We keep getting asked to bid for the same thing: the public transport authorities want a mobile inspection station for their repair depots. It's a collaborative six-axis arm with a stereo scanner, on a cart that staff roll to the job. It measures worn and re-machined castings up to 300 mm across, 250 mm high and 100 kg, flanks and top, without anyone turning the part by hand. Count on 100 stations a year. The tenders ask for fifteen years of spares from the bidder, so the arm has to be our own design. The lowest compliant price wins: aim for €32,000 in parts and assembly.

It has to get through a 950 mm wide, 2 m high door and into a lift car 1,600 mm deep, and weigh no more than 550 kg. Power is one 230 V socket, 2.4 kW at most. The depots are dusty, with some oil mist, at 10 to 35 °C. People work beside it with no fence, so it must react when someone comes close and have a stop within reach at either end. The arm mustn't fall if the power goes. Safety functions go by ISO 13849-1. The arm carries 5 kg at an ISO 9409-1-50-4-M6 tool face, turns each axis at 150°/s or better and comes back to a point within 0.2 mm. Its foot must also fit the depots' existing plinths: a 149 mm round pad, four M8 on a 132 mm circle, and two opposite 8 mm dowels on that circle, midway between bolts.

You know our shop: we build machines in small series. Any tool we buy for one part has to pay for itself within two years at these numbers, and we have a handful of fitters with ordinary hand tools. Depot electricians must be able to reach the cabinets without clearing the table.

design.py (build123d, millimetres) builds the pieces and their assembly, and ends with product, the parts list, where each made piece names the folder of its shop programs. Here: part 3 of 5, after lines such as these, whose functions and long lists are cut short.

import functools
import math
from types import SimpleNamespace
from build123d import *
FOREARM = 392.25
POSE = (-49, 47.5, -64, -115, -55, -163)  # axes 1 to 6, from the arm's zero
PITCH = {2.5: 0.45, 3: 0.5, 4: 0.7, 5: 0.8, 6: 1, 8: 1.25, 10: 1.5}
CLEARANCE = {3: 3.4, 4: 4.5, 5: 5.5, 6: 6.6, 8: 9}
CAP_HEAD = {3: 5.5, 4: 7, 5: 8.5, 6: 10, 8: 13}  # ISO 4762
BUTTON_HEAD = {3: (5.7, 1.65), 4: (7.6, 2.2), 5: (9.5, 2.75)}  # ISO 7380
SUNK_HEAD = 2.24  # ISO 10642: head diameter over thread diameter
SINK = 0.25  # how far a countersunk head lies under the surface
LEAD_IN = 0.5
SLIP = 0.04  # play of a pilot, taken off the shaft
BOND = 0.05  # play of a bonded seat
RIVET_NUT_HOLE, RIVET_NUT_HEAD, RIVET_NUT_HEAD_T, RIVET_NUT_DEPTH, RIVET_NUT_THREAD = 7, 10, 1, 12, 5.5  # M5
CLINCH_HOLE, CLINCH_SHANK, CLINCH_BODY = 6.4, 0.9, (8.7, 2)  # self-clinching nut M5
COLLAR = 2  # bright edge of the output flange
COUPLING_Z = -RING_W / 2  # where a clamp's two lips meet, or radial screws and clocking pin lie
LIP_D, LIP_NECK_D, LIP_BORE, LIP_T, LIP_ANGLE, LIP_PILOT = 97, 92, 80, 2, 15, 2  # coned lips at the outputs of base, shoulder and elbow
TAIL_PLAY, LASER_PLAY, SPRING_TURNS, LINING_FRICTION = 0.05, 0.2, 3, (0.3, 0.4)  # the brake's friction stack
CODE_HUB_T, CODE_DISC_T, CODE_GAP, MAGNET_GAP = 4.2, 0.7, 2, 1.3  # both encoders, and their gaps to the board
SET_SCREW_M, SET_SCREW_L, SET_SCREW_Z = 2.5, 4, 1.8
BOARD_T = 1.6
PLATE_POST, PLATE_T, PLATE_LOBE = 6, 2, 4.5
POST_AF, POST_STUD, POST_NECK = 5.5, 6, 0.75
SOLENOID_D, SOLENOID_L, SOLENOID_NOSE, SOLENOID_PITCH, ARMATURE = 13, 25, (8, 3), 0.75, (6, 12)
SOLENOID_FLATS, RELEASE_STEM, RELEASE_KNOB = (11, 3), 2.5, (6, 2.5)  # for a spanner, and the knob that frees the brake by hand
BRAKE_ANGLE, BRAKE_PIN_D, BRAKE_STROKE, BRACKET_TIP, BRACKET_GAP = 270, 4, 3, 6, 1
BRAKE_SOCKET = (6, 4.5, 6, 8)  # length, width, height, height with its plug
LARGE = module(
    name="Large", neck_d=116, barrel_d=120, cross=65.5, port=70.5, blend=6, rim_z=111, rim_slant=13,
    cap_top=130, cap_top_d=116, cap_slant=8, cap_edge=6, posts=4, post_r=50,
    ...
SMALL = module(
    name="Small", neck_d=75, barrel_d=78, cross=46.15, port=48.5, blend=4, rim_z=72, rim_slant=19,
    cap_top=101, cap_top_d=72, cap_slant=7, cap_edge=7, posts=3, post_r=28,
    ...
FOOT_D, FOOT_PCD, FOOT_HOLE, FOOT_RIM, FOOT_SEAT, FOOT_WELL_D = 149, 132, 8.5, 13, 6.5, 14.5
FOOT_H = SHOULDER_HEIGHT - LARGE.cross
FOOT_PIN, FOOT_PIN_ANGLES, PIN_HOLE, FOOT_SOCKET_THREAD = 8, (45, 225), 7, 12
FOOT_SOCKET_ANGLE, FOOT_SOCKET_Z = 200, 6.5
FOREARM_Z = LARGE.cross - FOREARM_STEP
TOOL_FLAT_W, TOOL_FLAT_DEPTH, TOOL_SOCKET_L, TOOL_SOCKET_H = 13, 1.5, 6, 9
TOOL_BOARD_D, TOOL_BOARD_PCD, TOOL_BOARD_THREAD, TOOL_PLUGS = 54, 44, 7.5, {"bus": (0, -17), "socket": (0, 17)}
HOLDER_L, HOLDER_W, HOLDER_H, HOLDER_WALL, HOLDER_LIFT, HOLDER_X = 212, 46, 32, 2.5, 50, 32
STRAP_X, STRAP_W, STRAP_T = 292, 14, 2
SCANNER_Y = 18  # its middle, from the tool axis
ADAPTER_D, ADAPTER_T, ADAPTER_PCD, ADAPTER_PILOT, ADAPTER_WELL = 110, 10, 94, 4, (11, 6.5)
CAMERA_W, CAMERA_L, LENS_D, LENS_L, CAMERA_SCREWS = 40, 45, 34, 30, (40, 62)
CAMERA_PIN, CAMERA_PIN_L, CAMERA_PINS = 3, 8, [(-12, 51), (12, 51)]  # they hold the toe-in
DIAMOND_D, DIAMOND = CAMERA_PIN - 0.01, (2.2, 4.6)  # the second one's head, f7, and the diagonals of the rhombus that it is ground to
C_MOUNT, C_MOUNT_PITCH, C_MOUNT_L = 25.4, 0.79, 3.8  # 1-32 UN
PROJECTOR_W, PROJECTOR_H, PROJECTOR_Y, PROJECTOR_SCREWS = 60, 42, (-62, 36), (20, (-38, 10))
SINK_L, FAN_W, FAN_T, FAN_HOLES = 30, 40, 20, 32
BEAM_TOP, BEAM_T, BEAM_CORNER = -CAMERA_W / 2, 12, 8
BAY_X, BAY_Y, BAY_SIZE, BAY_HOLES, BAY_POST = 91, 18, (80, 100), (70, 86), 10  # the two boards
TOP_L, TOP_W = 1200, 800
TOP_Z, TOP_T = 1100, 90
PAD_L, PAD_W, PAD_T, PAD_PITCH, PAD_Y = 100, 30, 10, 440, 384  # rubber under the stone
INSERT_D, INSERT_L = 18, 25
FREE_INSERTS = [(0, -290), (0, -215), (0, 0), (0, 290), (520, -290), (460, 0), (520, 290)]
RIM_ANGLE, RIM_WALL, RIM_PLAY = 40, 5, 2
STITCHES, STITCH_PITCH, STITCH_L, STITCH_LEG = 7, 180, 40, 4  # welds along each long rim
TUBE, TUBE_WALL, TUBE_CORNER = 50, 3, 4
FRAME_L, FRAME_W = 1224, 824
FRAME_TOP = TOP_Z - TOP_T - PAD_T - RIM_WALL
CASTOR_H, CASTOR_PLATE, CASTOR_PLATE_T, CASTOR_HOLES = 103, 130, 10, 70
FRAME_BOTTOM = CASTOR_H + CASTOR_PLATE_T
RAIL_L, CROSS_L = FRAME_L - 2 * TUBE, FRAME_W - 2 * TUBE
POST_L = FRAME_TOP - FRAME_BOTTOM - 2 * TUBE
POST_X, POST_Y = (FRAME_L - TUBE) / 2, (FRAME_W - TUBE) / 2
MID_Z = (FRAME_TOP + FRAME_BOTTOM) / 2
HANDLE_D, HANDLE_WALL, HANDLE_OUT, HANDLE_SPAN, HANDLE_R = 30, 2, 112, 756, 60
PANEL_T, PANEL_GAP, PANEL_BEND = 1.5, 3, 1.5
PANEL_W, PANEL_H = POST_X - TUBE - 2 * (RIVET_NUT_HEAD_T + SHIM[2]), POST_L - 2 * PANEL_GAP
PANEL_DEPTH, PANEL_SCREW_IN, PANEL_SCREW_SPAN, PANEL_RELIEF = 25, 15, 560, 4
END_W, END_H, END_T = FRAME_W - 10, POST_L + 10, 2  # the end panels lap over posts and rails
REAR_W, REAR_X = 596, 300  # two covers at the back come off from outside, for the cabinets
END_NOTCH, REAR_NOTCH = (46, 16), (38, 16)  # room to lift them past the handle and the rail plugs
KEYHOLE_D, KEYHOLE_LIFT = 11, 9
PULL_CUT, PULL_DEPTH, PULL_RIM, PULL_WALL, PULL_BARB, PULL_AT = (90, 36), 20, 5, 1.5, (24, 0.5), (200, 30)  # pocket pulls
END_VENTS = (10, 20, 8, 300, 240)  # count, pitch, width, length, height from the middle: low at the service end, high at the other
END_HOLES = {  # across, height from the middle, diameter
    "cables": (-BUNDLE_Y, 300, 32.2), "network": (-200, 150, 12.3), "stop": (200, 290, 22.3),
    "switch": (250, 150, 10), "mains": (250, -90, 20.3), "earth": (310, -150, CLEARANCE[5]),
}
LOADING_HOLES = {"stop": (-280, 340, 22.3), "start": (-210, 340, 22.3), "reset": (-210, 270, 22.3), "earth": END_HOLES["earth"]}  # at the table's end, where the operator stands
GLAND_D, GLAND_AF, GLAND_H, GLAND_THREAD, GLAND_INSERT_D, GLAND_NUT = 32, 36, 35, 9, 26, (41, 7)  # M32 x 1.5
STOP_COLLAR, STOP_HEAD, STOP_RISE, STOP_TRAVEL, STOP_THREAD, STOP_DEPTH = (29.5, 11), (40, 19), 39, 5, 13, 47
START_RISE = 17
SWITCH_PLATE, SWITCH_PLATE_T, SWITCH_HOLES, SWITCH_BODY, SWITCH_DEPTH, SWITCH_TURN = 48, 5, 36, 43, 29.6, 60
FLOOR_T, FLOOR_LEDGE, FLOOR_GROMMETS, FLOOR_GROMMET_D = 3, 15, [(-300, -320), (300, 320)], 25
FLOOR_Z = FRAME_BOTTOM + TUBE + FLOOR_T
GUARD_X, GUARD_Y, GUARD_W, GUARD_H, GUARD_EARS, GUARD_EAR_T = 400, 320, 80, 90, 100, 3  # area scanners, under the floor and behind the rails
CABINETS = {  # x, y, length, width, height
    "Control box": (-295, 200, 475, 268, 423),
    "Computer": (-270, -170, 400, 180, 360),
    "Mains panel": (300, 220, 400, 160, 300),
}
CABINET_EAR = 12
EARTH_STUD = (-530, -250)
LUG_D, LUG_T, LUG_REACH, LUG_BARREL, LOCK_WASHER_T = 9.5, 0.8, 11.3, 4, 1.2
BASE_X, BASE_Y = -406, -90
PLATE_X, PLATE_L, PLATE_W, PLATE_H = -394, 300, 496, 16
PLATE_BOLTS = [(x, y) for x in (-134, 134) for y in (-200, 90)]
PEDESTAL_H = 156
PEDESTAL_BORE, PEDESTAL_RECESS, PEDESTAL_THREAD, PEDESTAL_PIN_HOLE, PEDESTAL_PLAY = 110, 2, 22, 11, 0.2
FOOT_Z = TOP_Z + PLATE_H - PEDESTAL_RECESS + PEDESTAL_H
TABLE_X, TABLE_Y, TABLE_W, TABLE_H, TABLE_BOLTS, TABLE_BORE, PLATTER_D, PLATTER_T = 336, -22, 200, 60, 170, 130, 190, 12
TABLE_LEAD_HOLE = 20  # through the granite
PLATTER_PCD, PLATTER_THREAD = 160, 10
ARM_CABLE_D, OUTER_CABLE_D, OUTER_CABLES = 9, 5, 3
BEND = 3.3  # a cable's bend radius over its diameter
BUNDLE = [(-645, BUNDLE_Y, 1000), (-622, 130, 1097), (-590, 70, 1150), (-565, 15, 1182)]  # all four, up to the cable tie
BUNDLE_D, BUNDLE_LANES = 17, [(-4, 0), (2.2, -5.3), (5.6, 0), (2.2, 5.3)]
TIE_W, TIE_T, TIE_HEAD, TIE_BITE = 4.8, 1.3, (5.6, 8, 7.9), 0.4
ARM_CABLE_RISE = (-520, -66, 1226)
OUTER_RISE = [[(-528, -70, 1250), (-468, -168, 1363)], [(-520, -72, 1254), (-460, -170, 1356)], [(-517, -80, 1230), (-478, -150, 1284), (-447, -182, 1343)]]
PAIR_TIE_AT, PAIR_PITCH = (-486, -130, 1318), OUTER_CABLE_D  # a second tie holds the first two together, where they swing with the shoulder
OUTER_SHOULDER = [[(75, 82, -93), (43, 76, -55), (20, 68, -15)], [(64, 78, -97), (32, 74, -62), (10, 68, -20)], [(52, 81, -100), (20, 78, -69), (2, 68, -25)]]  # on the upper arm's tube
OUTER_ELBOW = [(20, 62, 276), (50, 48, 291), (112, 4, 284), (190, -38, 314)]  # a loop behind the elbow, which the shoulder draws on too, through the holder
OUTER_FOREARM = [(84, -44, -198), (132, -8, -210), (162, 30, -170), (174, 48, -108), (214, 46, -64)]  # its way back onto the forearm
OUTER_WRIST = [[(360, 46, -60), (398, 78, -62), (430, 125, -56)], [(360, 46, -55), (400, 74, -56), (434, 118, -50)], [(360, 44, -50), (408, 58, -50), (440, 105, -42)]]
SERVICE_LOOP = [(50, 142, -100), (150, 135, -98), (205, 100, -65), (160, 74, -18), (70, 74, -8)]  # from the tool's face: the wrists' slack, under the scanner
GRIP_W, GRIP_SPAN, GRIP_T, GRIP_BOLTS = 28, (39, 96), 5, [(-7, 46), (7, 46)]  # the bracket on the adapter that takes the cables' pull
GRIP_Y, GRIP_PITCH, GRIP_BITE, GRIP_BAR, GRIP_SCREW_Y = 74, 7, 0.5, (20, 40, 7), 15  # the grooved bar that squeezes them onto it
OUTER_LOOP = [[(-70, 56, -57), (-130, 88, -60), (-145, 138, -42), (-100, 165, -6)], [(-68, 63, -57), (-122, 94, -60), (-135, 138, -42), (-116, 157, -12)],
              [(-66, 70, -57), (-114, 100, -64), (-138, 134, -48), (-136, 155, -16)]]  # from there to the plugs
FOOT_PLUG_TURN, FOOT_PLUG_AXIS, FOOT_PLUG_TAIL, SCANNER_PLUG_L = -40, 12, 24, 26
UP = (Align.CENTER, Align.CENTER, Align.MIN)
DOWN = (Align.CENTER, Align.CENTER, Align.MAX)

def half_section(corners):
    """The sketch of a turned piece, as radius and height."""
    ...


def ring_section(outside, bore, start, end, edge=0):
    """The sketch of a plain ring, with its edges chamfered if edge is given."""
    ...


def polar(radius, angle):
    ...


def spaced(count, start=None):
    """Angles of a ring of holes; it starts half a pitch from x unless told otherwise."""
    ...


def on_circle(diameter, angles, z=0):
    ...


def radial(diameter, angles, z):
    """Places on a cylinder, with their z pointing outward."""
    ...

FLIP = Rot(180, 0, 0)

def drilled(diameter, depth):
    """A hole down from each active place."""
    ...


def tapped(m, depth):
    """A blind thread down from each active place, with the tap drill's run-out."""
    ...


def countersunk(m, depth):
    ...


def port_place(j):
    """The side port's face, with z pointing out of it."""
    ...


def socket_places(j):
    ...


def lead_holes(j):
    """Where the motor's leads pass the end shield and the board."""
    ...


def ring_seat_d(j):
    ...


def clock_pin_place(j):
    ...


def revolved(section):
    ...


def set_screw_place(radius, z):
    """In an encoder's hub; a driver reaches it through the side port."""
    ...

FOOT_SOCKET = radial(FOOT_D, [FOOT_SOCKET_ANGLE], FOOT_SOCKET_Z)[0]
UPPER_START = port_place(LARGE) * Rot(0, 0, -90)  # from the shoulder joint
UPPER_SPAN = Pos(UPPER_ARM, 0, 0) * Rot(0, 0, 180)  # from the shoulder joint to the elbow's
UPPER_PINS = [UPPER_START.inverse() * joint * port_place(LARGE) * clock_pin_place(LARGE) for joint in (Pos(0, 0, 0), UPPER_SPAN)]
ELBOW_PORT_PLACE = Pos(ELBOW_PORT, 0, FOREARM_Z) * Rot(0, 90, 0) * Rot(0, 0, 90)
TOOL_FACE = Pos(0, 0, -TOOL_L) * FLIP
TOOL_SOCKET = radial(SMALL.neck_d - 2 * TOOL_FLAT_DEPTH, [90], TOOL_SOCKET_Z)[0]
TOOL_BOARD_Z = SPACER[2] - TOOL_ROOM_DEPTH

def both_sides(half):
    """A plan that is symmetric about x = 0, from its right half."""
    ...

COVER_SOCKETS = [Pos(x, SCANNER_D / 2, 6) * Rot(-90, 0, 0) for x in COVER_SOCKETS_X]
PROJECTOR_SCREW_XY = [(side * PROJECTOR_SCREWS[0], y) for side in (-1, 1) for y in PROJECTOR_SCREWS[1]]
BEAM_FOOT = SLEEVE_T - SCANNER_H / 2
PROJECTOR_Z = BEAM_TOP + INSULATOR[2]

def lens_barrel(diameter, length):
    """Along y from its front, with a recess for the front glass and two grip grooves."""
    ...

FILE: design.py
def make_camera_lens():
    with BuildPart() as part:
        add(lens_barrel(LENS_D, LENS_L))
        with Locations(Pos(0, LENS_L) * Rot(90, 0, 0)):
            Cylinder(C_MOUNT / 2, C_MOUNT_L, align=DOWN)
    return part.part


def lens_glass(diameter):
    with BuildPart() as part:
        with BuildSketch():
            with BuildLine():
                RadiusArc((diameter / 2 - 3, 3), (0, 0.5), diameter * 1.3)
                Polyline((0, 0.5), (0, 4), (diameter / 2 - 3, 4), (diameter / 2 - 3, 3))
            make_face()
        revolve(axis=Axis.Y)
    return part.part


def make_projector():
    with BuildPart() as part:
        with Locations((0, PROJECTOR_Y[0], PROJECTOR_Z)):
            Box(PROJECTOR_W, PROJECTOR_Y[1] - PROJECTOR_Y[0], PROJECTOR_H, align=(Align.CENTER, Align.MIN, Align.MIN))
        chamfer(part.edges().filter_by(Axis.Y).group_by(Axis.Z)[-1], 5)
        with Locations(*[Pos(x, y, PROJECTOR_Z) * FLIP for x, y in PROJECTOR_SCREW_XY]):
            drilled(4, 7)
    return part.part


def make_projector_sink():
    with BuildPart() as part:
        with Locations((0, PROJECTOR_Y[1], BEAM_TOP + 1)):
            Box(PROJECTOR_W, 5, FAN_W, align=(Align.CENTER, Align.MIN, Align.MIN))
            with GridLocations(4, 0, 15, 1):
                Box(1.6, SINK_L, FAN_W, align=(Align.CENTER, Align.MIN, Align.MIN))
    return part.part


def make_projector_fan():
    with BuildPart() as part:
        with BuildSketch():
            RectangleRounded(FAN_W, FAN_W, 3)
            Circle(FAN_W / 2 - 1, mode=Mode.SUBTRACT)
            Circle(9)
            with PolarLocations(FAN_W / 3, 7):
                Rectangle(FAN_W / 3 + 1, 2.5, rotation=20)
            with GridLocations(FAN_HOLES, FAN_HOLES, 2, 2):
                Circle(1.6, mode=Mode.SUBTRACT)
        extrude(amount=FAN_T)
    return part.part


def panel_socket(thread, length, flange, height):
    """A round socket; its thread points to -z."""
    with BuildPart() as part:
        Cylinder(thread / 2, length, align=DOWN)
        with BuildSketch():
            RegularPolygon(flange / 2, 6, major_radius=False)
        extrude(amount=2.5)
        Cylinder(thread / 2, height, align=UP)
        with Locations((0, 0, height)):
            drilled(thread - 3, height - 3)
    return part.part


def cable_plug(thread, height, diameter, length):
    """The plug on a round socket of that thread and height."""
    with BuildPart() as part:
        revolve(half_section([(thread / 2, 3), (diameter / 2, 3, 0.6), (diameter / 2, height + 3, 0.6), (diameter / 2 - 1.2, height + 3), (diameter / 2 - 2.5, length), (0, length), (0, height), (thread / 2, height)]), Axis.Z)
    return part.part


def make_foot_plug():
    """An angled plug; its cable leaves along x."""
    with BuildPart() as part:
        revolve(half_section([(5, 3), (6.5, 3, 0.6), (6.5, FOOT_PLUG_AXIS + 6.5, 2), (0, FOOT_PLUG_AXIS + 6.5), (0, 6), (5, 6)]), Axis.Z)
        with Locations(Pos(0, 0, FOOT_PLUG_AXIS) * Rot(0, 90, 0)):
            Cylinder(5.5, FOOT_PLUG_TAIL, align=UP)
    return part.part


def cable_tie(bundle):
    with BuildPart() as part:
        revolve(ring_section(bundle + 2 * TIE_T, bundle, -TIE_W / 2, TIE_W / 2), Axis.Z)
        with Locations((bundle / 2 + TIE_HEAD[0] / 2, 0)):
            Box(*TIE_HEAD)
    return part.part


def make_strap():
    """Hook-and-loop strap round the forearm tube and the cables on it."""
    flat = OUTER_CABLES * (OUTER_CABLE_D + 0.4) / 2

    def loop(grow):
        with BuildSketch() as section:
            with BuildLine():
                CenterArc((0, 0), SMALL.neck_d / 2 + grow, 130, 280)
                Polyline(polar(SMALL.neck_d / 2 + grow, 50), (flat + grow, SMALL.neck_d / 2 + OUTER_CABLE_D + 1 + grow),
                         (-flat - grow, SMALL.neck_d / 2 + OUTER_CABLE_D + 1 + grow), polar(SMALL.neck_d / 2 + grow, 130))
            make_face()
        return section.sketch
    with BuildPart() as part:
        extrude(loop(STRAP_T), STRAP_W, dir=(0, 0, 1))
        extrude(loop(0), STRAP_W, dir=(0, 0, 1), mode=Mode.SUBTRACT)
    return part.part


# ================================================================ cart
def frame_tube(length, holes=()):
    """Square tube along z, about its middle; the holes take M5 rivet nuts."""
    with BuildPart() as part:
        with BuildSketch():
            RectangleRounded(TUBE, TUBE, TUBE_CORNER)
            RectangleRounded(TUBE - 2 * TUBE_WALL, TUBE - 2 * TUBE_WALL, TUBE_CORNER - TUBE_WALL, mode=Mode.SUBTRACT)
        extrude(amount=length / 2, both=True)
        if holes:
            with Locations(*holes):
                drilled(RIVET_NUT_HOLE, TUBE_WALL + 1)
    return part.part


POST_HOLES = [Pos(side * TUBE / 2, PANEL_SCREW_IN - TUBE / 2, z * PANEL_SCREW_SPAN / 2) * Rot(0, side * 90, 0) for side in (-1, 1) for z in (-1, 1)]
REAR_SCREW_X = POST_X - REAR_X
REAR_POST_HOLES, REAR_MIDDLE_HOLES = ([Pos(x, -TUBE / 2, z * PANEL_SCREW_SPAN / 2) * Rot(90, 0, 0) for x in across for z in (-1, 1)] for across in ((0,), (REAR_SCREW_X - REAR_X, REAR_X - REAR_SCREW_X)))
REAR_POST_HOLES += POST_HOLES[2:]


def make_side_rail():
    return frame_tube(FRAME_W)


def make_top_rail():
    """The bottom rails are the same."""
    return frame_tube(RAIL_L)


def make_cross_rail():
    return frame_tube(CROSS_L)


def make_post():
    return frame_tube(POST_L, POST_HOLES)


def make_rear_post():
    return frame_tube(POST_L, REAR_POST_HOLES)


def make_rear_middle_post():
    return frame_tube(POST_L, REAR_MIDDLE_HOLES)


RIM_L, RIM_WIDTH = (size + 2 * (RIM_PLAY + RIM_WALL) for size in (TOP_L, TOP_W))


def rim_angle(length):
    """Angle along x with its heel on the axis, mitred at both ends."""
    with BuildPart() as part:
        with BuildSketch(Plane.YZ):
            Polygon((0, 0), (RIM_ANGLE, 0), (RIM_ANGLE, RIM_WALL), (RIM_WALL, RIM_WALL), (RIM_WALL, RIM_ANGLE), (0, RIM_ANGLE), align=None)
        extrude(amount=length / 2, both=True)
        with BuildSketch():
            Polygon(*both_sides([(length / 2, 0), (length / 2 - RIM_ANGLE, RIM_ANGLE)]), align=None)
        extrude(amount=RIM_ANGLE, mode=Mode.INTERSECT)
    return part.part


def make_long_rim():
    return rim_angle(RIM_L)


def make_short_rim():
    return rim_angle(RIM_WIDTH)


def make_stitch_weld():
    """A bead between the rim's heel and the rail's round corner, in the rim's coordinates."""
    with BuildPart() as part:
        with BuildSketch() as bead:
            SlotOverall(STITCH_L, 2 * STITCH_LEG)
            split(bisect_by=Plane.XZ, keep=Keep.TOP)
        revolve(bead.sketch, Axis.X)
        split(bisect_by=Plane.XZ, keep=Keep.TOP)
        with BuildSketch(Plane.YZ) as rail:
            with Locations((RIM_WIDTH / 2 - POST_Y, -TUBE / 2)):
                RectangleRounded(TUBE, TUBE, TUBE_CORNER)
        extrude(rail.sketch, STITCH_L, both=True, mode=Mode.SUBTRACT)
    return part.part


def make_handle():
    with BuildPart() as part:
        with BuildLine():
            FilletPolyline((0, -HANDLE_SPAN / 2), (-HANDLE_OUT, -HANDLE_SPAN / 2), (-HANDLE_OUT, HANDLE_SPAN / 2), (0, HANDLE_SPAN / 2), radius=HANDLE_R)
        with BuildSketch(Plane.YZ):
            with Locations((-HANDLE_SPAN / 2, 0)):
                Circle(HANDLE_D / 2)
                Circle(HANDLE_D / 2 - HANDLE_WALL, mode=Mode.SUBTRACT)
        sweep()
    return part.part


def castor_plate_sketch():
    with BuildSketch() as plate:
        RectangleRounded(CASTOR_PLATE, CASTOR_PLATE, 8)
        with GridLocations(CASTOR_HOLES, CASTOR_HOLES, 2, 2):
            Circle(4, mode=Mode.SUBTRACT)
    return plate.sketch


def make_castor_plate():
    with BuildPart() as part:
        extrude(castor_plate_sketch(), CASTOR_PLATE_T)
    return part.part


CABINET_SCREWS = {name: [(x + side * (length / 2 + CABINET_EAR), y) for side in (-1, 1)] for name, (x, y, length, _, _) in CABINETS.items()}
GUARD_SCREWS = [(side * GUARD_X + ear * GUARD_EARS / 2, side * GUARD_Y) for side in (-1, 1) for ear in (-1, 1)]
CABINET_SCREW_XY = [place for pair in CABINET_SCREWS.values() for place in pair]


def floor_sketch():
    """It lies on the bottom rails, notched round the six posts."""
    with BuildSketch() as floor:
        Rectangle(RAIL_L + 2 * FLOOR_LEDGE, CROSS_L + 2 * FLOOR_LEDGE)
        with GridLocations(POST_X, 2 * POST_Y, 3, 2):
            Rectangle(TUBE + 12, TUBE + 12, mode=Mode.SUBTRACT)
        with Locations(*FLOOR_GROMMETS):
            Circle(FLOOR_GROMMET_D / 2, mode=Mode.SUBTRACT)
        with Locations(*CABINET_SCREW_XY, *GUARD_SCREWS):
            Circle(CLINCH_HOLE / 2, mode=Mode.SUBTRACT)
        with Locations(EARTH_STUD):
            Circle(CLEARANCE[5] / 2, mode=Mode.SUBTRACT)
    return floor.sketch


def make_floor():
    with BuildPart() as part:
        extrude(floor_sketch(), FLOOR_T)
    return part.part


def make_panel():
    """A tray: its face lies on z = 0, its four flanges stand up. It goes in with play, which shims take up at the screws."""
    outer = PANEL_BEND + PANEL_T
    with BuildPart() as part:
        for across, along, turn in ((PANEL_W, PANEL_H, 0), (PANEL_H, PANEL_W, 90)):
            with BuildSketch(Plane.XZ.rotated((0, 0, turn))) as section:
                Rectangle(across, PANEL_DEPTH, align=(Align.CENTER, Align.MIN))
                fillet(section.vertices().group_by(Axis.Y)[0], outer)
                with Locations((0, PANEL_T)):
                    Rectangle(across - 2 * PANEL_T, PANEL_DEPTH, align=(Align.CENTER, Align.MIN), mode=Mode.SUBTRACT)
                fillet([corner for corner in section.vertices() if math.isclose(corner.Y, PANEL_T)], PANEL_BEND)
            extrude(amount=along / 2 - PANEL_RELIEF, both=True)
        with Locations(*[Pos(side * PANEL_W / 2, y * PANEL_SCREW_SPAN / 2, PANEL_SCREW_IN) * Rot(0, side * 90, 0) for side in (-1, 1) for y in (-1, 1)]):
            drilled(CLEARANCE[6], PANEL_T)
    return part.part


END_SCREWS, REAR_SCREWS = ([(x * across, y * PANEL_SCREW_SPAN / 2) for x in (-1, 1) for y in (-1, 1)] for across in (FRAME_W / 2 - PANEL_SCREW_IN, REAR_SCREW_X))
PULLS = [(side * PULL_AT[0], PULL_AT[1]) for side in (-1, 1)]
SWITCH_SCREWS = [(x * SWITCH_HOLES / 2, y * SWITCH_HOLES / 2) for x in (-1, 1) for y in (-1, 1)]
SERVICE_HOLES = [*END_HOLES.values(), *[(END_HOLES["switch"][0] + x, END_HOLES["switch"][1] + y, CLEARANCE[4]) for x, y in SWITCH_SCREWS]]

def hung_sketch(width, screws, notch, corners):
    """A flat panel that hangs by keyholes on its two upper screws, and is lifted off by two pocket pulls."""
    with BuildSketch() as panel:
        RectangleRounded(width, END_H, 4)
        with Locations(*[(x * width / 2, y * END_H / 2) for x, y in corners]):
            RectangleRounded(2 * notch[0], 2 * notch[1], 4, mode=Mode.SUBTRACT)
        with Locations(*screws):
            Circle(CLEARANCE[6] / 2, mode=Mode.SUBTRACT)
        with Locations(*[(x, y - KEYHOLE_LIFT) for x, y in screws if y > 0]):
            Circle(KEYHOLE_D / 2, mode=Mode.SUBTRACT)
            Rectangle(CLEARANCE[6], KEYHOLE_LIFT, align=(Align.CENTER, Align.MIN), mode=Mode.SUBTRACT)
        with Locations(*PULLS):
            RectangleRounded(*PULL_CUT, 2, mode=Mode.SUBTRACT)
    return panel.sketch


def end_panel_sketch(holes, vent_side):
    count, pitch, width, length, height = END_VENTS
    with BuildSketch() as panel:
        add(hung_sketch(END_W, END_SCREWS, END_NOTCH, [(-1, 1), (1, 1)]))
        with Locations((0, vent_side * height)):
            with GridLocations(0, pitch, 1, count):
                SlotOverall(length, width, mode=Mode.SUBTRACT)
        for x, y, diameter in holes:
            with Locations((x, y)):
                Circle(diameter / 2, mode=Mode.SUBTRACT)
    return panel.sketch


def make_service_panel():
    with BuildPart() as part:
        extrude(end_panel_sketch(SERVICE_HOLES, -1), END_T)
    return part.part


def make_end_panel():
    with BuildPart() as part:
        extrude(end_panel_sketch(LOADING_HOLES.values(), 1), END_T)
    return part.part


def make_rear_cover():
    """It is turned over for the other side."""
    with BuildPart() as part:
        extrude(hung_sketch(REAR_W, REAR_SCREWS, REAR_NOTCH, [(1, -1), (1, 1)]), END_T)
    return part.part


PEDESTAL_XY = (BASE_X - PLATE_X, 0)
PEDESTAL_SCREW_ANGLES = spaced(4, 22.5)


def plate_outline():
    with BuildSketch() as plate:
        RectangleRounded(PLATE_L, PLATE_W, 3)
    return plate.sketch


def make_pedestal_plate():
    with BuildPart() as part:
        extrude(plate_outline(), PLATE_H)
        with Locations((0, 0, PLATE_H)):
            with Locations(*PLATE_BOLTS):
                drilled(CLEARANCE[8], PLATE_H)
            with Locations(PEDESTAL_XY):
                drilled(FOOT_D + PEDESTAL_PLAY, PEDESTAL_RECESS)
        with Locations(PEDESTAL_XY):
            with Locations(*[place * FLIP for place in on_circle(FOOT_PCD, PEDESTAL_SCREW_ANGLES)]):
                countersunk(8, PLATE_H)
    return part.part


PEDESTAL_OUTLINE = [(PEDESTAL_BORE / 2, 0, LEAD_IN), (FOOT_D / 2, 0, LEAD_IN), (FOOT_D / 2, PEDESTAL_H, LEAD_IN), (PEDESTAL_BORE / 2, PEDESTAL_H, LEAD_IN)]


def make_pedestal():
    with BuildPart() as part:
        revolve(half_section(PEDESTAL_OUTLINE), Axis.Z)
        with Locations(*on_circle(FOOT_PCD, spaced(4, 0), PEDESTAL_H), *[place * FLIP for place in on_circle(FOOT_PCD, PEDESTAL_SCREW_ANGLES)]):
            tapped(8, PEDESTAL_THREAD)
        with Locations(*on_circle(FOOT_PCD, FOOT_PIN_ANGLES, PEDESTAL_H)):
            drilled(FOOT_PIN, PEDESTAL_PIN_HOLE)
    return part.part


# ---------------------------------------------------------------- bought parts of the cart
TABLE_SCREWS = [(TABLE_X + x * TABLE_BOLTS / 2, TABLE_Y + y * TABLE_BOLTS / 2) for x in (-1, 1) for y in (-1, 1)]
INSERTS = [(PLATE_X + x, BASE_Y + y) for x, y in PLATE_BOLTS] + TABLE_SCREWS + FREE_INSERTS


def make_granite_top():
    with BuildPart() as part:
        Box(TOP_L, TOP_W, TOP_T, align=DOWN)
        chamfer(part.edges(), 2)
        with Locations(*INSERTS):
            drilled(INSERT_D, INSERT_L)
        with Locations((TABLE_X, TABLE_Y)):
            drilled(TABLE_LEAD_HOLE, TOP_T)
    return part.part


def make_insert():
    with BuildPart() as part:
        Cylinder((INSERT_D - BOND) / 2, INSERT_L, align=DOWN)
        drilled(8, 20)
    return part.part


def make_stone_pad():
    with BuildPart() as part:
        Box(PAD_L, PAD_W, PAD_T, align=UP)
    return part.part


def make_rivet_nut():
    with BuildPart() as part:
        revolve(half_section([(2.5, -RIVET_NUT_DEPTH), (RIVET_NUT_HOLE / 2, -RIVET_NUT_DEPTH, 0.4), (RIVET_NUT_HOLE / 2, 0), (RIVET_NUT_HEAD / 2, 0), (RIVET_NUT_HEAD / 2, RIVET_NUT_HEAD_T),
                              (2.8, RIVET_NUT_HEAD_T), (2.8, RIVET_NUT_THREAD - RIVET_NUT_DEPTH), (2.5, RIVET_NUT_THREAD - RIVET_NUT_DEPTH)]), Axis.Z)
    return part.part


def make_rail_plug():
    """Its three ribs are drawn as they lie in the tube; free, they stand a millimetre further out."""
    inside = TUBE - 2 * TUBE_WALL
    with BuildPart() as part:
        with BuildSketch():
            RectangleRounded(TUBE, TUBE, TUBE_CORNER)
        extrude(amount=5)
        chamfer(part.faces().sort_by(Axis.Z)[-1].edges(), 1.5)
        with BuildSketch():
            RectangleRounded(inside - 2.4, inside - 2.4, 1)
        extrude(amount=-17)
        for depth in (5, 10, 15):
            with BuildSketch(Plane.XY.offset(-depth)):
                RectangleRounded(inside + 0.04, inside + 0.04, 2)
            extrude(amount=0.9)
        Box(inside - 5.6, inside - 5.6, 17, align=DOWN, mode=Mode.SUBTRACT)
    return part.part


def make_castor_body():
    """Levelling castor: the foot is screwed down, so that the wheel hangs clear."""
    with BuildPart() as part:
        with Locations((0, 0, CASTOR_H)):
            Box(CASTOR_HOLES + 20, CASTOR_HOLES + 20, 5, align=DOWN)
            with GridLocations(CASTOR_HOLES, CASTOR_HOLES, 2, 2):
                drilled(CLEARANCE[8], 5)
            Cylinder(28, 18, align=DOWN)
        with BuildSketch(Plane.XZ):
            Polygon((-34, 30), (36, 22), (48, 34), (24, CASTOR_H - 18), (-28, CASTOR_H - 18), align=None)
        extrude(amount=20, both=True)
        with Locations(Pos(30, 0, 36) * Rot(90, 0, 0)):
            Cylinder(32, 29, mode=Mode.SUBTRACT)
            Cylinder(5, 40)
    return part.part


def make_castor_wheel():
    with BuildPart() as part:
        with Locations(Pos(30, 0, 36) * Rot(90, 0, 0)):
            Cylinder(31, 28)
            Cylinder(5, 28, mode=Mode.SUBTRACT)
    return part.part


def make_castor_foot():
    with BuildPart() as part:
        with Locations((-22, 0)):
            Cone(27, 22, 10, align=UP)
            Cylinder(8, 29, align=UP)
            with Locations((0, 0, 16)):
                Cylinder(17, 8, align=UP)
        add(make_castor_body(), mode=Mode.SUBTRACT)
    return part.part


def cabinet(name):
    _, _, length, width, height = CABINETS[name]
    with BuildPart() as part:
        Box(length, width, height, align=UP)
        fillet(part.edges().filter_by(Axis.Z), 6)
        Box(length + 4 * CABINET_EAR, width - 40, 2, align=UP)
        with Locations(*[(side * (length / 2 + CABINET_EAR), 0, 2) for side in (-1, 1)]):
            drilled(CLEARANCE[5], 2)
    return part.part


def make_area_scanner():
    """It hangs by two ears on z = 0."""
    with BuildPart() as part:
        Box(GUARD_W, GUARD_W, GUARD_H - 36, align=DOWN)
        with Locations((0, 0, -GUARD_H)):
            Cone(GUARD_W / 2 - 12, GUARD_W / 2 - 4, 36, align=UP)
        Box(GUARD_EARS + 20, 24, GUARD_EAR_T, align=DOWN)
        with GridLocations(GUARD_EARS, 0, 2, 1):
            drilled(CLEARANCE[5], GUARD_EAR_T)
    return part.part


def make_pocket_pull():
    """Its rim lies on z = 0; a barb on each long wall snaps behind the sheet."""
    (length, width), (barb_l, barb) = (size - LASER_PLAY for size in PULL_CUT), PULL_BARB
    with BuildPart() as part:
        with BuildSketch():
            RectangleRounded(length + 2 * PULL_RIM, width + 2 * PULL_RIM, PULL_RIM)
        extrude(amount=PULL_WALL)
        with BuildSketch():
            RectangleRounded(length, width, 3)
        extrude(amount=-PULL_DEPTH)
        for side in (-1, 1):
            with BuildSketch(Plane.YZ):
                Polygon((side * width / 2, -END_T), (side * (PULL_CUT[1] / 2 + barb), -END_T), (side * width / 2, -END_T - 4), align=None)
            extrude(amount=barb_l / 2, both=True)
        with BuildSketch(Plane.XY.offset(PULL_WALL)):
            RectangleRounded(length - 2 * PULL_WALL, width - 2 * PULL_WALL, 3 - PULL_WALL)
        extrude(amount=-PULL_DEPTH, mode=Mode.SUBTRACT)
    return part.part


def light_strip(length):
    with BuildPart() as part:
        Box(length, 12, 6, align=UP)
        fillet(part.edges().filter_by(Axis.X).group_by(Axis.Z)[-1], 4)
    return part.part


def grommet(hole, sheet, bore):
    return revolved(half_section([(bore / 2, -2), (hole / 2 + 3, -2), (hole / 2 + 3, 0), (hole / 2, 0), (hole / 2, sheet), (hole / 2 + 3, sheet), (hole / 2 + 3, sheet + 2), (bore / 2, sheet + 2)]))


def ring_lug(m):
    """A ring terminal; its wire leaves along x."""
    with BuildPart() as part:
        with BuildSketch():
            Circle(LUG_D / 2)
            Rectangle(LUG_REACH - 4, 3.4, align=(Align.MIN, Align.CENTER))
            Circle(m / 2 + 0.15, mode=Mode.SUBTRACT)
        extrude(amount=LUG_T)
        with BuildSketch(Plane.YZ.offset(LUG_REACH)):
            with Locations((0, LUG_BARREL / 2 + 0.1)):
                Circle(LUG_BARREL / 2)
                Circle(LUG_BARREL / 2 - LUG_T, mode=Mode.SUBTRACT)
        extrude(amount=-4.8)
    return part.part


def make_earth_washer():
    with BuildPart() as part:
        revolve(ring_section(9.2, 5.1, 0, LOCK_WASHER_T), Axis.Z)
        with Locations(Pos(4, 0, LOCK_WASHER_T / 2) * Rot(30, 0, 0)):
            Box(4, 0.3, 4, mode=Mode.SUBTRACT)
    return part.part


def make_stop_body():
    (collar, high), floor = STOP_COLLAR, STOP_COLLAR[1] - 1 - STOP_TRAVEL
    return revolved(half_section([(0, -STOP_THREAD), (11, -STOP_THREAD), (11, 0), (collar / 2, 0), (collar / 2, high, 1), (9.05, high), (9.05, floor), (0, floor)]))


def make_stop_head():
    (head, high), stem = STOP_HEAD, STOP_COLLAR[1] - 1
    with BuildPart() as part:
        revolve(half_section([(0, stem), (9, stem), (9, STOP_RISE - high), (head / 2, STOP_RISE - high, 1), (head / 2, STOP_RISE), (0, STOP_RISE)]), Axis.Z)
        fillet(part.edges().group_by(Axis.Z)[-1], high / 2)
    return part.part


def make_start_head():
    stem = STOP_COLLAR[1] - 1
    return revolved(half_section([(0, stem), (9, stem), (9, START_RISE, 1), (0, START_RISE)]))


def make_stop_contacts():
    """Two blocks on a coupling that clips to the body's end."""
    with BuildPart() as part:
        with Locations((0, 0, -STOP_THREAD)):
            Box(STOP_COLLAR[0], STOP_COLLAR[0], 6, align=DOWN)
            with GridLocations(10, 0, 2, 1):
                Box(9.7, 38, STOP_DEPTH - STOP_THREAD, align=DOWN)
    return part.part


def make_switch_plate():
    with BuildPart() as part:
        with BuildSketch():
            RectangleRounded(SWITCH_PLATE, SWITCH_PLATE, 3)
            Circle(3.05, mode=Mode.SUBTRACT)
        extrude(amount=SWITCH_PLATE_T)
        with Locations(*[(x, y, SWITCH_PLATE_T) for x, y in SWITCH_SCREWS]):
            drilled(8.2, SWITCH_PLATE_T / 2)
            drilled(CLEARANCE[4], SWITCH_PLATE_T)
    return part.part


def make_switch_body():
    with BuildPart() as part:
        with BuildSketch(Plane.XY.offset(-END_T)):
            RectangleRounded(SWITCH_BODY, SWITCH_BODY, 4)
        extrude(amount=END_T - SWITCH_DEPTH)
        with Locations((0, 0, -END_T)):
            drilled(6.1, 5)
            with Locations(*SWITCH_SCREWS):
                drilled(4, 12)
    return part.part


def make_switch_knob():
    with BuildPart() as part:
        with Locations((0, 0, SWITCH_PLATE_T)):
            Cylinder(14.5, 3, align=UP)
            Cylinder(3, SWITCH_PLATE_T + END_T + 5, align=DOWN)
        with BuildSketch(Plane.XY.offset(SWITCH_PLATE_T + 3)):
            SlotOverall(34, 8, rotation=90)
        extrude(amount=17, taper=3)
    return part.part


def make_cable_gland():
    """Body and dome nut; it comes in halves, so that the cables keep their plugs."""
    with BuildPart() as part:
        revolve(half_section([(11, -GLAND_THREAD), (GLAND_D / 2, -GLAND_THREAD, 0.8), (GLAND_D / 2, GLAND_H, 3), (11, GLAND_H)]), Axis.Z)
        for start, height in ((0, 8), (12, 16)):
            with BuildSketch(Plane.XY.offset(start)):
                RegularPolygon(GLAND_AF / 2, 6, major_radius=False)
            extrude(amount=height)
        revolve(half_section([(0, -GLAND_THREAD), (11, -GLAND_THREAD), (11, 12), (GLAND_INSERT_D / 2, 12), (GLAND_INSERT_D / 2, 30), (11, 30), (11, GLAND_H), (0, GLAND_H)]), Axis.Z, mode=Mode.SUBTRACT)
    return part.part


def make_gland_insert():
    """It grips the arm's cable and the scanner's three."""
    with BuildPart() as part:
        with BuildSketch(Plane.XY.offset(12)):
            Circle(GLAND_INSERT_D / 2)
            for (up, across), diameter in zip(BUNDLE_LANES, (ARM_CABLE_D, *[OUTER_CABLE_D] * OUTER_CABLES)):
                with Locations((across, up)):
                    Circle(diameter / 2, mode=Mode.SUBTRACT)
        extrude(amount=18)
    return part.part


def ring_nut(thread, flats, height):
    with BuildPart() as part:
        with BuildSketch():
            RegularPolygon(flats / 2, 6, major_radius=False)
            Circle(thread / 2, mode=Mode.SUBTRACT)
        extrude(amount=height)
    return part.part


def make_lock_nut():
    """ISO 7040 M5."""
    with BuildPart() as part:
        add(ring_nut(5, 8, 4.7))
        revolve(ring_section(7.5, 5, 4.7, 6.2, 0.3), Axis.Z)
    return part.part


def make_table_base():
    """Motorised rotary stage: worm, stepper motor and bearing lie inside."""
    with BuildPart() as part:
        Box(TABLE_W, TABLE_W, TABLE_H, align=UP)
        chamfer(part.edges().filter_by(Axis.Z), 2)
        with Locations((0, 0, TABLE_H)):
            drilled(TABLE_BORE + 0.06, 20)
            with GridLocations(TABLE_BOLTS, TABLE_BOLTS, 2, 2):
                drilled(14, TABLE_H - 12)
                drilled(CLEARANCE[8], TABLE_H)
    return part.part


def make_table_socket():
    """The bright plate on the stage's side; the motor's own cable leaves underneath."""
    with BuildPart() as part:
        with BuildSketch():
            RectangleRounded(44, 26, 3)
        extrude(amount=1.5)
        with BuildSketch():
            Trapezoid(26, 10, 80)
        extrude(amount=7)
    return part.part


PLATTER_HOLES = on_circle(PLATTER_PCD, spaced(6), PLATTER_T)  # M6, for the customer's fixture


def make_table_platter():
    with BuildPart() as part:
        revolve(half_section([(0, -20), (TABLE_BORE / 2, -20), (TABLE_BORE / 2, 1), (PLATTER_D / 2, 1, LEAD_IN), (PLATTER_D / 2, PLATTER_T, LEAD_IN), (0, PLATTER_T)]), Axis.Z)
        with Locations(*PLATTER_HOLES):
            drilled(6, PLATTER_THREAD)
    return part.part


def make_workpiece():
    """The customer's casting: a flanged cover with two lugs, a side port and an ear."""
    with BuildPart() as part:
        revolve(half_section([(0, 0), (64, 0, 1), (64, 9, 2), (58, 10), (56, 52, 5), (42, 54), (40, 76, 3), (0, 76)]), Axis.Z)
        for x in (-27, 23):
            with BuildSketch(Plane.XZ.rotated((0, 0, -25)).shift_origin((0, 0, 0)).move(Pos(x, 0, 0))):
                with Locations((0, 100)):
                    SlotOverall(110, 30, rotation=90)
                with Locations((0, 136)):
                    Circle(8.5, mode=Mode.SUBTRACT)
            extrude(amount=8, both=True)
        with Locations(Pos(-76, -34, 42) * Rot(0, 0, -42) * Rot(90, 0, 0)):
            Cylinder(22, 8, align=DOWN)
            Cylinder(18, 60, align=DOWN)
            drilled(29, 30)
        with Locations((66, -8, 24)):
            Box(30, 34, 10)
    return part.part


# ---------------------------------------------------------------- standard fasteners
def shank(m, length):
    revolve(half_section([(0, 0), (m / 2, 0), (m / 2, -length, 0.1 * m), (0, -length)]), Axis.Z)


def hexagon_socket(flats, top, depth):
    with BuildSketch(Plane.XY.offset(top)) as socket:
        RegularPolygon(flats / 2, 6, major_radius=False)
    return extrude(socket.sketch, -depth, mode=Mode.SUBTRACT)


@functools.cache
def screw(standard, m, length):
    """Its origin is the face that bears; a countersunk screw's or a set screw's is its top."""
    with BuildPart() as part:
        shank(m, length)
        if standard == "ISO4762":
            revolve(half_section([(0, 0), (CAP_HEAD[m] / 2, 0), (CAP_HEAD[m] / 2, m, 0.1 * m), (0, m)]), Axis.Z)
            hexagon_socket(0.78 * m, m, 0.55 * m)
        elif standard == "ISO10642":
            Cone(m / 2, SUNK_HEAD * m / 2, (SUNK_HEAD - 1) * m / 2, align=DOWN)
            hexagon_socket(0.65 * m, 0, 0.4 * m)
        elif standard == "ISO4026":
            hexagon_socket(0.5 * m, 0, 0.6 * m)
        elif standard == "ISO4017":
            with BuildSketch():
                RegularPolygon(CAP_HEAD[m] / 2, 6, major_radius=False)
            extrude(amount=0.7 * m)
        else:
            across, high = BUTTON_HEAD[m]
            revolve(half_section([(0, 0), (across / 2, 0), (across / 2, 0.3 * high), (across / 4, high), (0, high)]), Axis.Z)
            hexagon_socket(0.65 * m, high, 0.6 * high)
    return part.part


def make_front_screw():
    """Pan-head tapping screw 2.9 x 9.5."""
    return revolved(half_section([(0, -9.5), (0.3, -9.5), (1.45, -7.2), (1.45, 0), (2.75, 0), (2.75, 1.4), (1.8, 2.4), (0, 2.4)]))


def washer(outside, bore, thickness):
    return revolved(ring_section(outside, bore, 0, thickness))


def make_clinch_nut():
    (outside, height), shank = CLINCH_BODY, CLINCH_HOLE / 2
    return revolved(half_section([(2.5, -CLINCH_SHANK), (shank, -CLINCH_SHANK), (shank, 0), (outside / 2, 0), (outside / 2, height), (2.5, height)]))


def dowel(diameter, length):
    return revolved(half_section([(0, 0), ((diameter + 0.016) / 2, 0, 0.3), ((diameter + 0.016) / 2, length, 0.3), (0, length)]))


def make_diamond_pin():
    """Its head bears on two lands only: it clocks the camera, and is free along x, toward the round pin."""
    (across, along), shoulder = DIAMOND, Plane.XY.offset(CAMERA_PIN_L / 2)
    with BuildPart() as part:
        add(dowel(CAMERA_PIN, CAMERA_PIN_L))
        split(bisect_by=shoulder, keep=Keep.BOTTOM)
        with BuildSketch(shoulder):
            Circle(DIAMOND_D / 2)
            Polygon((across / 2, 0), (0, along / 2), (-across / 2, 0), (0, -along / 2), mode=Mode.INTERSECT)
        extrude(amount=CAMERA_PIN_L / 2)
        chamfer(part.edges().group_by(Axis.Z)[-1].filter_by(GeomType.CIRCLE), LEAD_IN)
    return part.part


def standoff_depth(length):
    return min(length - 1.5, 6)


def standoff(length):
    """Male-female hexagon standoff M3; the stud points to -z."""
    with BuildPart() as part:
        revolve(half_section([(0, 0), (0.59 * POST_AF, 0, 0.08 * POST_AF), (0.59 * POST_AF, length, 0.08 * POST_AF), (0, length)]), Axis.Z)
        with BuildSketch():
            RegularPolygon(POST_AF / 2, 6, major_radius=False, rotation=30)
        extrude(amount=length, mode=Mode.INTERSECT)
        with Locations((0, 0, length)):
            drilled(3, standoff_depth(length))
        core, neck = 1.5 - 0.65 * PITCH[3], -POST_NECK
        revolve(half_section([(0, 0), (core, 0), (core, neck), (1.5, neck), (1.5, -POST_STUD, 0.6 * PITCH[3]), (0, -POST_STUD)]), Axis.Z)
    return part.part


# ================================================================ where everything stands
WORLD = Pos(0, 0, 0)
FOOT = Pos(BASE_X, BASE_Y, FOOT_Z)
OUTPUT_1 = FOOT * Pos(0, 0, FOOT_H)
JOINT_1 = OUTPUT_1 * Rot(0, 0, POSE[0])
OUTPUT_2 = JOINT_1 * port_place(LARGE)
JOINT_2 = OUTPUT_2 * Rot(0, 0, POSE[1])
UPPER_TUBE = JOINT_2 * UPPER_START
JOINT_3 = JOINT_2 * UPPER_SPAN
OUTPUT_3 = JOINT_3 * Rot(0, 0, 180 + POSE[2])
JOINT_4 = OUTPUT_3 * Pos(FOREARM, 0, FOREARM_Z + SMALL.cross) * Rot(0, 180, 0)
OUTPUT_4 = JOINT_4 * Rot(0, 0, POSE[3])
JOINT_5 = OUTPUT_4 * port_place(SMALL).inverse()
OUTPUT_5 = JOINT_5 * Rot(0, 0, POSE[4])
JOINT_6 = OUTPUT_5 * port_place(SMALL).inverse()
OUTPUT_6 = JOINT_6 * Rot(0, 0, POSE[5])
TOOL = OUTPUT_6 * TOOL_FACE
SCANNER = TOOL * Pos(0, SCANNER_Y, ADAPTER_T - BEAM_FOOT)
FORE_COUPLINGS = [OUTPUT_3 * ELBOW_PORT_PLACE, JOINT_4 * port_place(SMALL)]
FORE_TUBE = FORE_COUPLINGS[0] * Pos(0, 0, COLLAR)
TABLE = Pos(TABLE_X, TABLE_Y, TOP_Z)
PLATE = Pos(PLATE_X, BASE_Y, TOP_Z)

JOINTS = [JOINT_1, JOINT_2, JOINT_3, JOINT_4, JOINT_5, JOINT_6]
OUTPUTS = [OUTPUT_1, OUTPUT_2, OUTPUT_3, OUTPUT_4, OUTPUT_5, OUTPUT_6]
SIZES = [LARGE] * 3 + [SMALL] * 3
AXES = ["base", "shoulder", "elbow", "wrist 1", "wrist 2", "wrist 3"]
LINKS = ["cart", "shoulder link", "upper arm", "forearm", "wrist 1 link", "wrist 2 link", "tool"]
HOUSED_IN = [LINKS[k] for k in (1, 2, 2, 3, 4, 5)]  # base and shoulder turn with their housings
OUTPUT_IN = [LINKS[k] for k in (0, 1, 3, 4, 5, 6)]
LARGE_JOINTS, SMALL_JOINTS, LARGE_OUTPUTS, SMALL_OUTPUTS = JOINTS[:3], JOINTS[3:], OUTPUTS[:3], OUTPUTS[3:]
CLOCK_PINS = [*[frame * clock_pin_place(SMALL) for frame in SMALL_OUTPUTS + FORE_COUPLINGS], *[UPPER_TUBE * place for place in UPPER_PINS]]

RAIL_Z = (FRAME_BOTTOM + TUBE / 2, FRAME_TOP - TUBE / 2)
POSTS = [Pos(x * POST_X, -POST_Y, MID_Z) for x in (-1, 0, 1)]
REAR_POSTS = [Pos(x * POST_X, POST_Y, MID_Z) * Rot(0, 0, 180) * Rot(0, 180 * (x > 0), 0) for x in (-1, 0, 1)]
POST_NAMES = ["Post-1", "Post-2", "Post-3", "Rear post-1", "Rear middle post-1", "Rear post-2"]
LONG_RIMS = [Rot(0, 0, turn) * Pos(0, -RIM_WIDTH / 2, FRAME_TOP) for turn in (0, 180)]
SIDE_RAILS = [Pos(x * POST_X, 0, z) * Rot(90, 0, 0) for z in RAIL_Z for x in (-1, 1)]
BOTTOM_RAILS = [Pos(0, y * POST_Y, RAIL_Z[0]) * Rot(0, 0, 90 + 90 * y) * Rot(0, -90, 0) for y in (-1, 1)]
PANELS = [Pos(x * POST_X / 2, -FRAME_W / 2, MID_Z) * Rot(-90, 0, 0) for x in (-1, 1)]
PANEL_SCREWS = [Pos(x * (PANEL_W / 2 - PANEL_T), y * PANEL_SCREW_SPAN / 2, PANEL_SCREW_IN) * Rot(0, -x * 90, 0) for x in (-1, 1) for y in (-1, 1)]
REARS = [Pos(x * REAR_X, FRAME_W / 2 + RIVET_NUT_HEAD_T, MID_Z) * Rot(0, 0, 180) * Rot(90, 0, 0) for x in (-1, 1)]
ENDS = [Rot(0, 0, turn) * Pos(FRAME_L / 2 + RIVET_NUT_HEAD_T, 0, MID_Z) * Rot(90, 90, 0) for turn in (180, 0)]
CASTORS = [Pos(x * (FRAME_L - CASTOR_PLATE - 12) / 2, y * (FRAME_W - CASTOR_PLATE - 12) / 2, 0) * Rot(0, 0, 90 + 90 * x) for x in (-1, 1) for y in (-1, 1)]
GUARDS = [Rot(0, 0, turn) * Pos(-GUARD_X, -GUARD_Y, FLOOR_Z - FLOOR_T) for turn in (0, 180)]
CLINCH_NUTS = [*[Pos(x, y, FLOOR_Z - FLOOR_T) * FLIP for x, y in CABINET_SCREW_XY], *[Pos(x, y, FLOOR_Z) for x, y in GUARD_SCREWS]]
CABINET_AT = {name: Pos(x, y, FLOOR_Z) for name, (x, y, *_) in CABINETS.items()}
SERVICE = {name: ENDS[0] * Pos(x, y, END_T) for name, (x, y, _) in END_HOLES.items()}  # on the service panel's outer face
LOADING = {name: ENDS[1] * Pos(x, y, END_T) for name, (x, y, _) in LOADING_HOLES.items()}  # on the end panel's
STOPS = [SERVICE["stop"], LOADING["stop"]]
HUNG_PANELS = dict(zip(("Service panel-1", "End panel-1", "Rear cover-1", "Rear cover-2"), ENDS + REARS))
RIVET_NUTS = [(name, post * place) for name, post, holes in zip(POST_NAMES, POSTS + REAR_POSTS, [POST_HOLES] * 3 + [REAR_POST_HOLES, REAR_MIDDLE_HOLES, REAR_POST_HOLES]) for place in holes]
PADS = [Pos(x * PAD_PITCH, y * PAD_Y, FRAME_TOP + RIM_WALL) for y in (-1, 1) for x in (-1, 0, 1)]
BAYS = [SCANNER * Pos(side * BAY_X, BAY_Y, BEAM_TOP + BAY_POST) for side in (-1, 1)]
EARTHS = [Pos(*EARTH_STUD, FLOOR_Z) * Rot(0, 0, 90), *[end["earth"] * Pos(0, 0, -END_T) * Rot(0, 0, 90) * FLIP for end in (SERVICE, LOADING)]]  # on the floor, and inside both end panels
FOOT_PLUG = FOOT * FOOT_SOCKET * Rot(0, 0, FOOT_PLUG_TURN)
BUNDLE_WAYS = [Vector(after) - Vector(before) for before, after in zip([BUNDLE[0], *BUNDLE], [*BUNDLE[1:], ARM_CABLE_RISE])]
BUNDLE_FRAMES = [Plane(origin=point, x_dir=Vector(0, 1, 0).cross(along), z_dir=along).location for point, along in zip(BUNDLE, BUNDLE_WAYS)]
PAIR_WAY = Vector(OUTER_RISE[0][1]) - Vector(OUTER_RISE[0][0])
PAIR_TIE = Plane(origin=PAIR_TIE_AT, x_dir=Vector(0, 1, 0).cross(PAIR_WAY), z_dir=PAIR_WAY).location
TABLE_SOCKET = TABLE * Pos(-TABLE_W / 2, 0, TABLE_H / 2) * Rot(0, -90, 90)


def put(frames, piece, places=(Pos(0, 0, 0),)):
    """Copies of a piece at the same places in each frame."""
    return [frame * place * piece for frame in frames for place in places]


def coupling_screw_places(j):
    return radial(ring_seat_d(j) - 2 * SINK, spaced(j.coupling_screws), COUPLING_Z)


def post_places(j, z):
    return on_circle(2 * j.post_r, j.post_angles, z)


def cap_post_places(j, group):
    return on_circle(2 * j.post_r, j.post_groups[group], j.plate_z + PLATE_T)


def solenoid_place(j):
    return Pos(*polar(j.brake_r, BRAKE_ANGLE), j.solenoid_z)


def set_screw_places(j):
    """The motor's bears on a flat of the shaft, the output's on the cable tube."""
    return [set_screw_place(j.flats / 2 + SET_SCREW_L, j.code_ring_z), set_screw_place((j.tube_tip_d - SLIP) / 2 + SET_SCREW_L, j.output_ring_z + CODE_DISC_T)]


def bush_places(j):
    return [Pos(0, 0, j.hub_z) * FLIP, Pos(0, 0, j.tube_end)]


def lead_bush_place(j):
    return Pos(lead_holes(j)[0]) * Pos(0, 0, j.shield_top)


def levels(*heights):
    return [Pos(0, 0, z) for z in heights]


def rounded_run(corners, radius):
    """Points and directions along straight runs that bend at each corner."""
    way = lambda a, b: (b[1] - a[1]).normalized()
    points = [(*corners[0], way(*corners[:2]))]
    for before, corner, after in zip(corners, corners[1:], corners[2:]):
        enter, leave = way(before, corner), way(corner, after)
        reach = radius * math.tan(math.radians(enter.get_angle(leave)) / 2)
        points += [(corner[0], corner[1] - enter * reach, enter), (corner[0], corner[1] + leave * reach, leave)]
    return [*points, (*corners[-1], way(*corners[-2:]))]


def free_run(points):
    """Points and directions along a cable that hangs in smooth loops; a point where it is held brings its own direction."""
    return [(*point, (points[min(k + 1, len(points) - 1)][1] - points[max(k - 1, 0)][1]).normalized())[:3] for k, point in enumerate(points)]


def cable(diameter, finish, corners, hanging=False):
    run = free_run(corners) if hanging else rounded_run(corners, BEND * diameter)
    return {"d": diameter, "finish": finish, "through": [[body, [round(v, 2) for v in point], [round(v, 3) for v in way]] for body, point, way in run]}


def on(body, frame, *points):
    return [(body, (frame * Pos(*point)).position) for point in points]


PHASE_COLOURS = ("blue plastic", "yellow plastic", "purple plastic")


def plug_top(j, name):
    size = {"motor": j.motor_socket, "brake": BRAKE_SOCKET}.get(name, j.bus_socket)
    return (socket_places(j)[name] * Pos(0, 0, size[3])).position


def tube_leg(k, lane):
    """From a board's plug, over the plate and down the cable tube."""
    j = SIZES[k]
    x, y, z = plug_top(j, "tube")
    side, top = lane * (j.wire_d + 0.5), z + BEND * j.wire_d + 1
    return on(HOUSED_IN[k], JOINTS[k], (x, y + side, z), (x, y + side, top), (0, side, top))


def port_leg(k, lane):
    """From a board's plug, down past the board and out of the side port."""
    j = SIZES[k]
    x, y, z = plug_top(j, "port")
    side, top, wall = lane * (j.wire_d + 0.5), z + BEND * j.wire_d + 1, j.room_d / 2
    return on(HOUSED_IN[k], JOINTS[k], (x, y + side, z), (x, y + side, top), (wall - 1.6, side, top), (wall - 1.6, side, j.cross + min(j.socket_d, LIP_BORE) / 2 - 5),
              (wall + 2.5, side, j.board_z + 2), (wall + 2.5, side, j.cross + j.tube_bore / 4))


def bus_runs(lane):
    """One wire of the daisy chain, hop by hop from the foot's socket to the tool board."""
    side = lane * (LARGE.wire_d + 0.3)
    foot = on("cart", FOOT * Rot(0, 0, FOOT_SOCKET_ANGLE), (FOOT_D / 2 - 12, side, FOOT_SOCKET_Z), (0, side, FOOT_SOCKET_Z))
    elbow = on("forearm", OUTPUT_3, (0, side, FOREARM_Z))
    level = TOOL_BOARD_Z + BOARD_T + 2.5
    tool = on("tool", OUTPUT_6, (side * 0.7, 0, level), (side * 0.7, TOOL_PLUGS["bus"][1] + 4, level))
    return [(LARGE, foot + tube_leg(0, lane)[::-1]), (LARGE, port_leg(0, lane) + tube_leg(1, lane)[::-1]), (LARGE, port_leg(1, lane) + port_leg(2, -lane)[::-1]),
            (SMALL, tube_leg(2, lane) + elbow + port_leg(3, lane)[::-1]), (SMALL, tube_leg(3, lane) + port_leg(4, lane)[::-1]),
            (SMALL, tube_leg(4, lane) + port_leg(5, lane)[::-1]), (SMALL, tube_leg(5, lane) + tool)]


def motor_lead(k, phase):
    """One of three leads, from the windings through end shield and board into the motor's plug."""
    j = SIZES[k]
    side = Vector(*polar(phase * (j.wire_d + 0.1), j.motor_bay))
    in_shield, in_board = lead_holes(j)
    x0, y0, _ = in_shield * (1 - 0.5 / j.lead_r) + Vector(0, 0, phase * (j.wire_d + 0.1)).cross(in_shield.normalized())
    x1, y1, _ = in_board + side
    x, y, z = plug_top(j, "motor") + side
    top = z + BEND * j.wire_d + 1
    return cable(j.wire_d, PHASE_COLOURS[phase], on(HOUSED_IN[k], JOINTS[k], (x0, y0, j.recess_z - 1.5), (x0, y0, j.star_end), (x1, y1, j.board_z - 1), (x1, y1, top), (x, y, top), (x, y, z)))

def brake_lead(k, pole):
    """One of the coil's two leads, from the solenoid's back."""
    j = SIZES[k]
    back, socket = solenoid_place(j).position + (0, 0, SOLENOID_L), plug_top(j, "brake")
    toward = Vector(socket.X - back.X, socket.Y - back.Y).normalized()
    side = toward.cross(Vector(0, 0, 0.6 * pole))
    start, end, top = back + toward * (RELEASE_KNOB[0] / 2 + 1.3) + side, socket + side, back.Z + 4.5
    return cable(1.1, "orange plastic" if pole > 0 else "grey plastic", on(HOUSED_IN[k], JOINTS[k], start, (start.X, start.Y, top), (end.X, end.Y, top), end))


def tool_lead():
    """The socket's eight wires, drawn as one."""
    return cable(2.5, "grey plastic", on("tool", OUTPUT_6, (0, TOOL_PLUGS["socket"][1] + 3, TOOL_BOARD_Z + BOARD_T + 2)) + on("tool", OUTPUT_6 * TOOL_SOCKET, (0, 0, -TOOL_SOCKET_L)))


def cabinet_top(name, dx, dy=0, lift=0):
    x, y, _, _, height = CABINETS[name]
    return x + dx, y + dy, FLOOR_Z + height + lift


def out_of_cart(name, dx, lane):
    """From the top of a cabinet, out through the service panel's gland and up the bundle."""
    up, across = BUNDLE_LANES[lane]
    points = on("cart", WORLD, cabinet_top(name, dx), cabinet_top(name, dx - 10, lift=150))
    outward = SERVICE["cables"].z_axis.direction
    points += [(*point, outward) for point in on("cart", SERVICE["cables"], *[(across, up, out) for out in (-60, GLAND_H)])]
    points += on("cart", SERVICE["cables"], (across, up + 48, GLAND_H + 35 - up))
    return points + [point for frame in BUNDLE_FRAMES for point in on("cart", frame, (up, across, 0))]


def arm_cable():
    ends = on("cart", FOOT_PLUG, *[(FOOT_PLUG_TAIL + along, 0, FOOT_PLUG_AXIS) for along in (10, 0)])
    return cable(ARM_CABLE_D, "#5c5e58 rubber", out_of_cart("Control box", -120, 0) + on("cart", WORLD, ARM_CABLE_RISE) + ends, hanging=True)


def scanner_cable(n):
    """From the cart, past the shoulder, through the holder, under the strap and through the grip on the adapter into the scanner's rear."""
    side = (1 - n) * (OUTER_CABLE_D + 0.4)
    duct, lying = HOLDER_LIFT + HOLDER_H / 2, SMALL.neck_d / 2 + OUTER_CABLE_D / 2 + 0.5
    rise = on("cart", WORLD, OUTER_RISE[n][0]) + on("shoulder link", WORLD, *OUTER_RISE[n][1:])
    if n < 2:
        rise[1:1] = [(*point, PAIR_WAY.normalized()) for point in on("shoulder link", PAIR_TIE, ((n - 0.5) * PAIR_PITCH, 0, 0))]
    points = out_of_cart(("Mains panel", "Computer", "Control box")[n], -60, n + 1) + rise
    points += on("upper arm", UPPER_TUBE, *OUTER_SHOULDER[n], *[(1.5 * side, duct, HOLDER_X + along) for along in (0, HOLDER_L / 2, HOLDER_L)], *[(x + side, y + side / 2, z - side / 2) for x, y, z in OUTER_ELBOW])
    points += on("forearm", OUTPUT_3, *[(x + side, y, z - side / 2) for x, y, z in OUTER_FOREARM], *[(x, lying, FOREARM_Z - side) for x in (STRAP_X - 20, STRAP_X + STRAP_W + 8)], *OUTER_WRIST[n])
    lane = (n - 1) * GRIP_PITCH
    points += on("tool", TOOL, *[(x, y + lane, z) for x, y, z in SERVICE_LOOP])
    points += [(*point, -TOOL.x_axis.direction) for point in on("tool", TOOL, *[(end * GRIP_W / 2, GRIP_Y + lane, -GRIP_T - (OUTER_CABLE_D - GRIP_BITE) / 2) for end in (1, -1)])]
    points += on("tool", SCANNER, *OUTER_LOOP[n]) + [(*point, -SCANNER.y_axis.direction) for point in on("tool", SCANNER * COVER_SOCKETS[n], (0, 0, SCANNER_PLUG_L))]
    return cable(OUTER_CABLE_D, "black rubber", points, hanging=True)
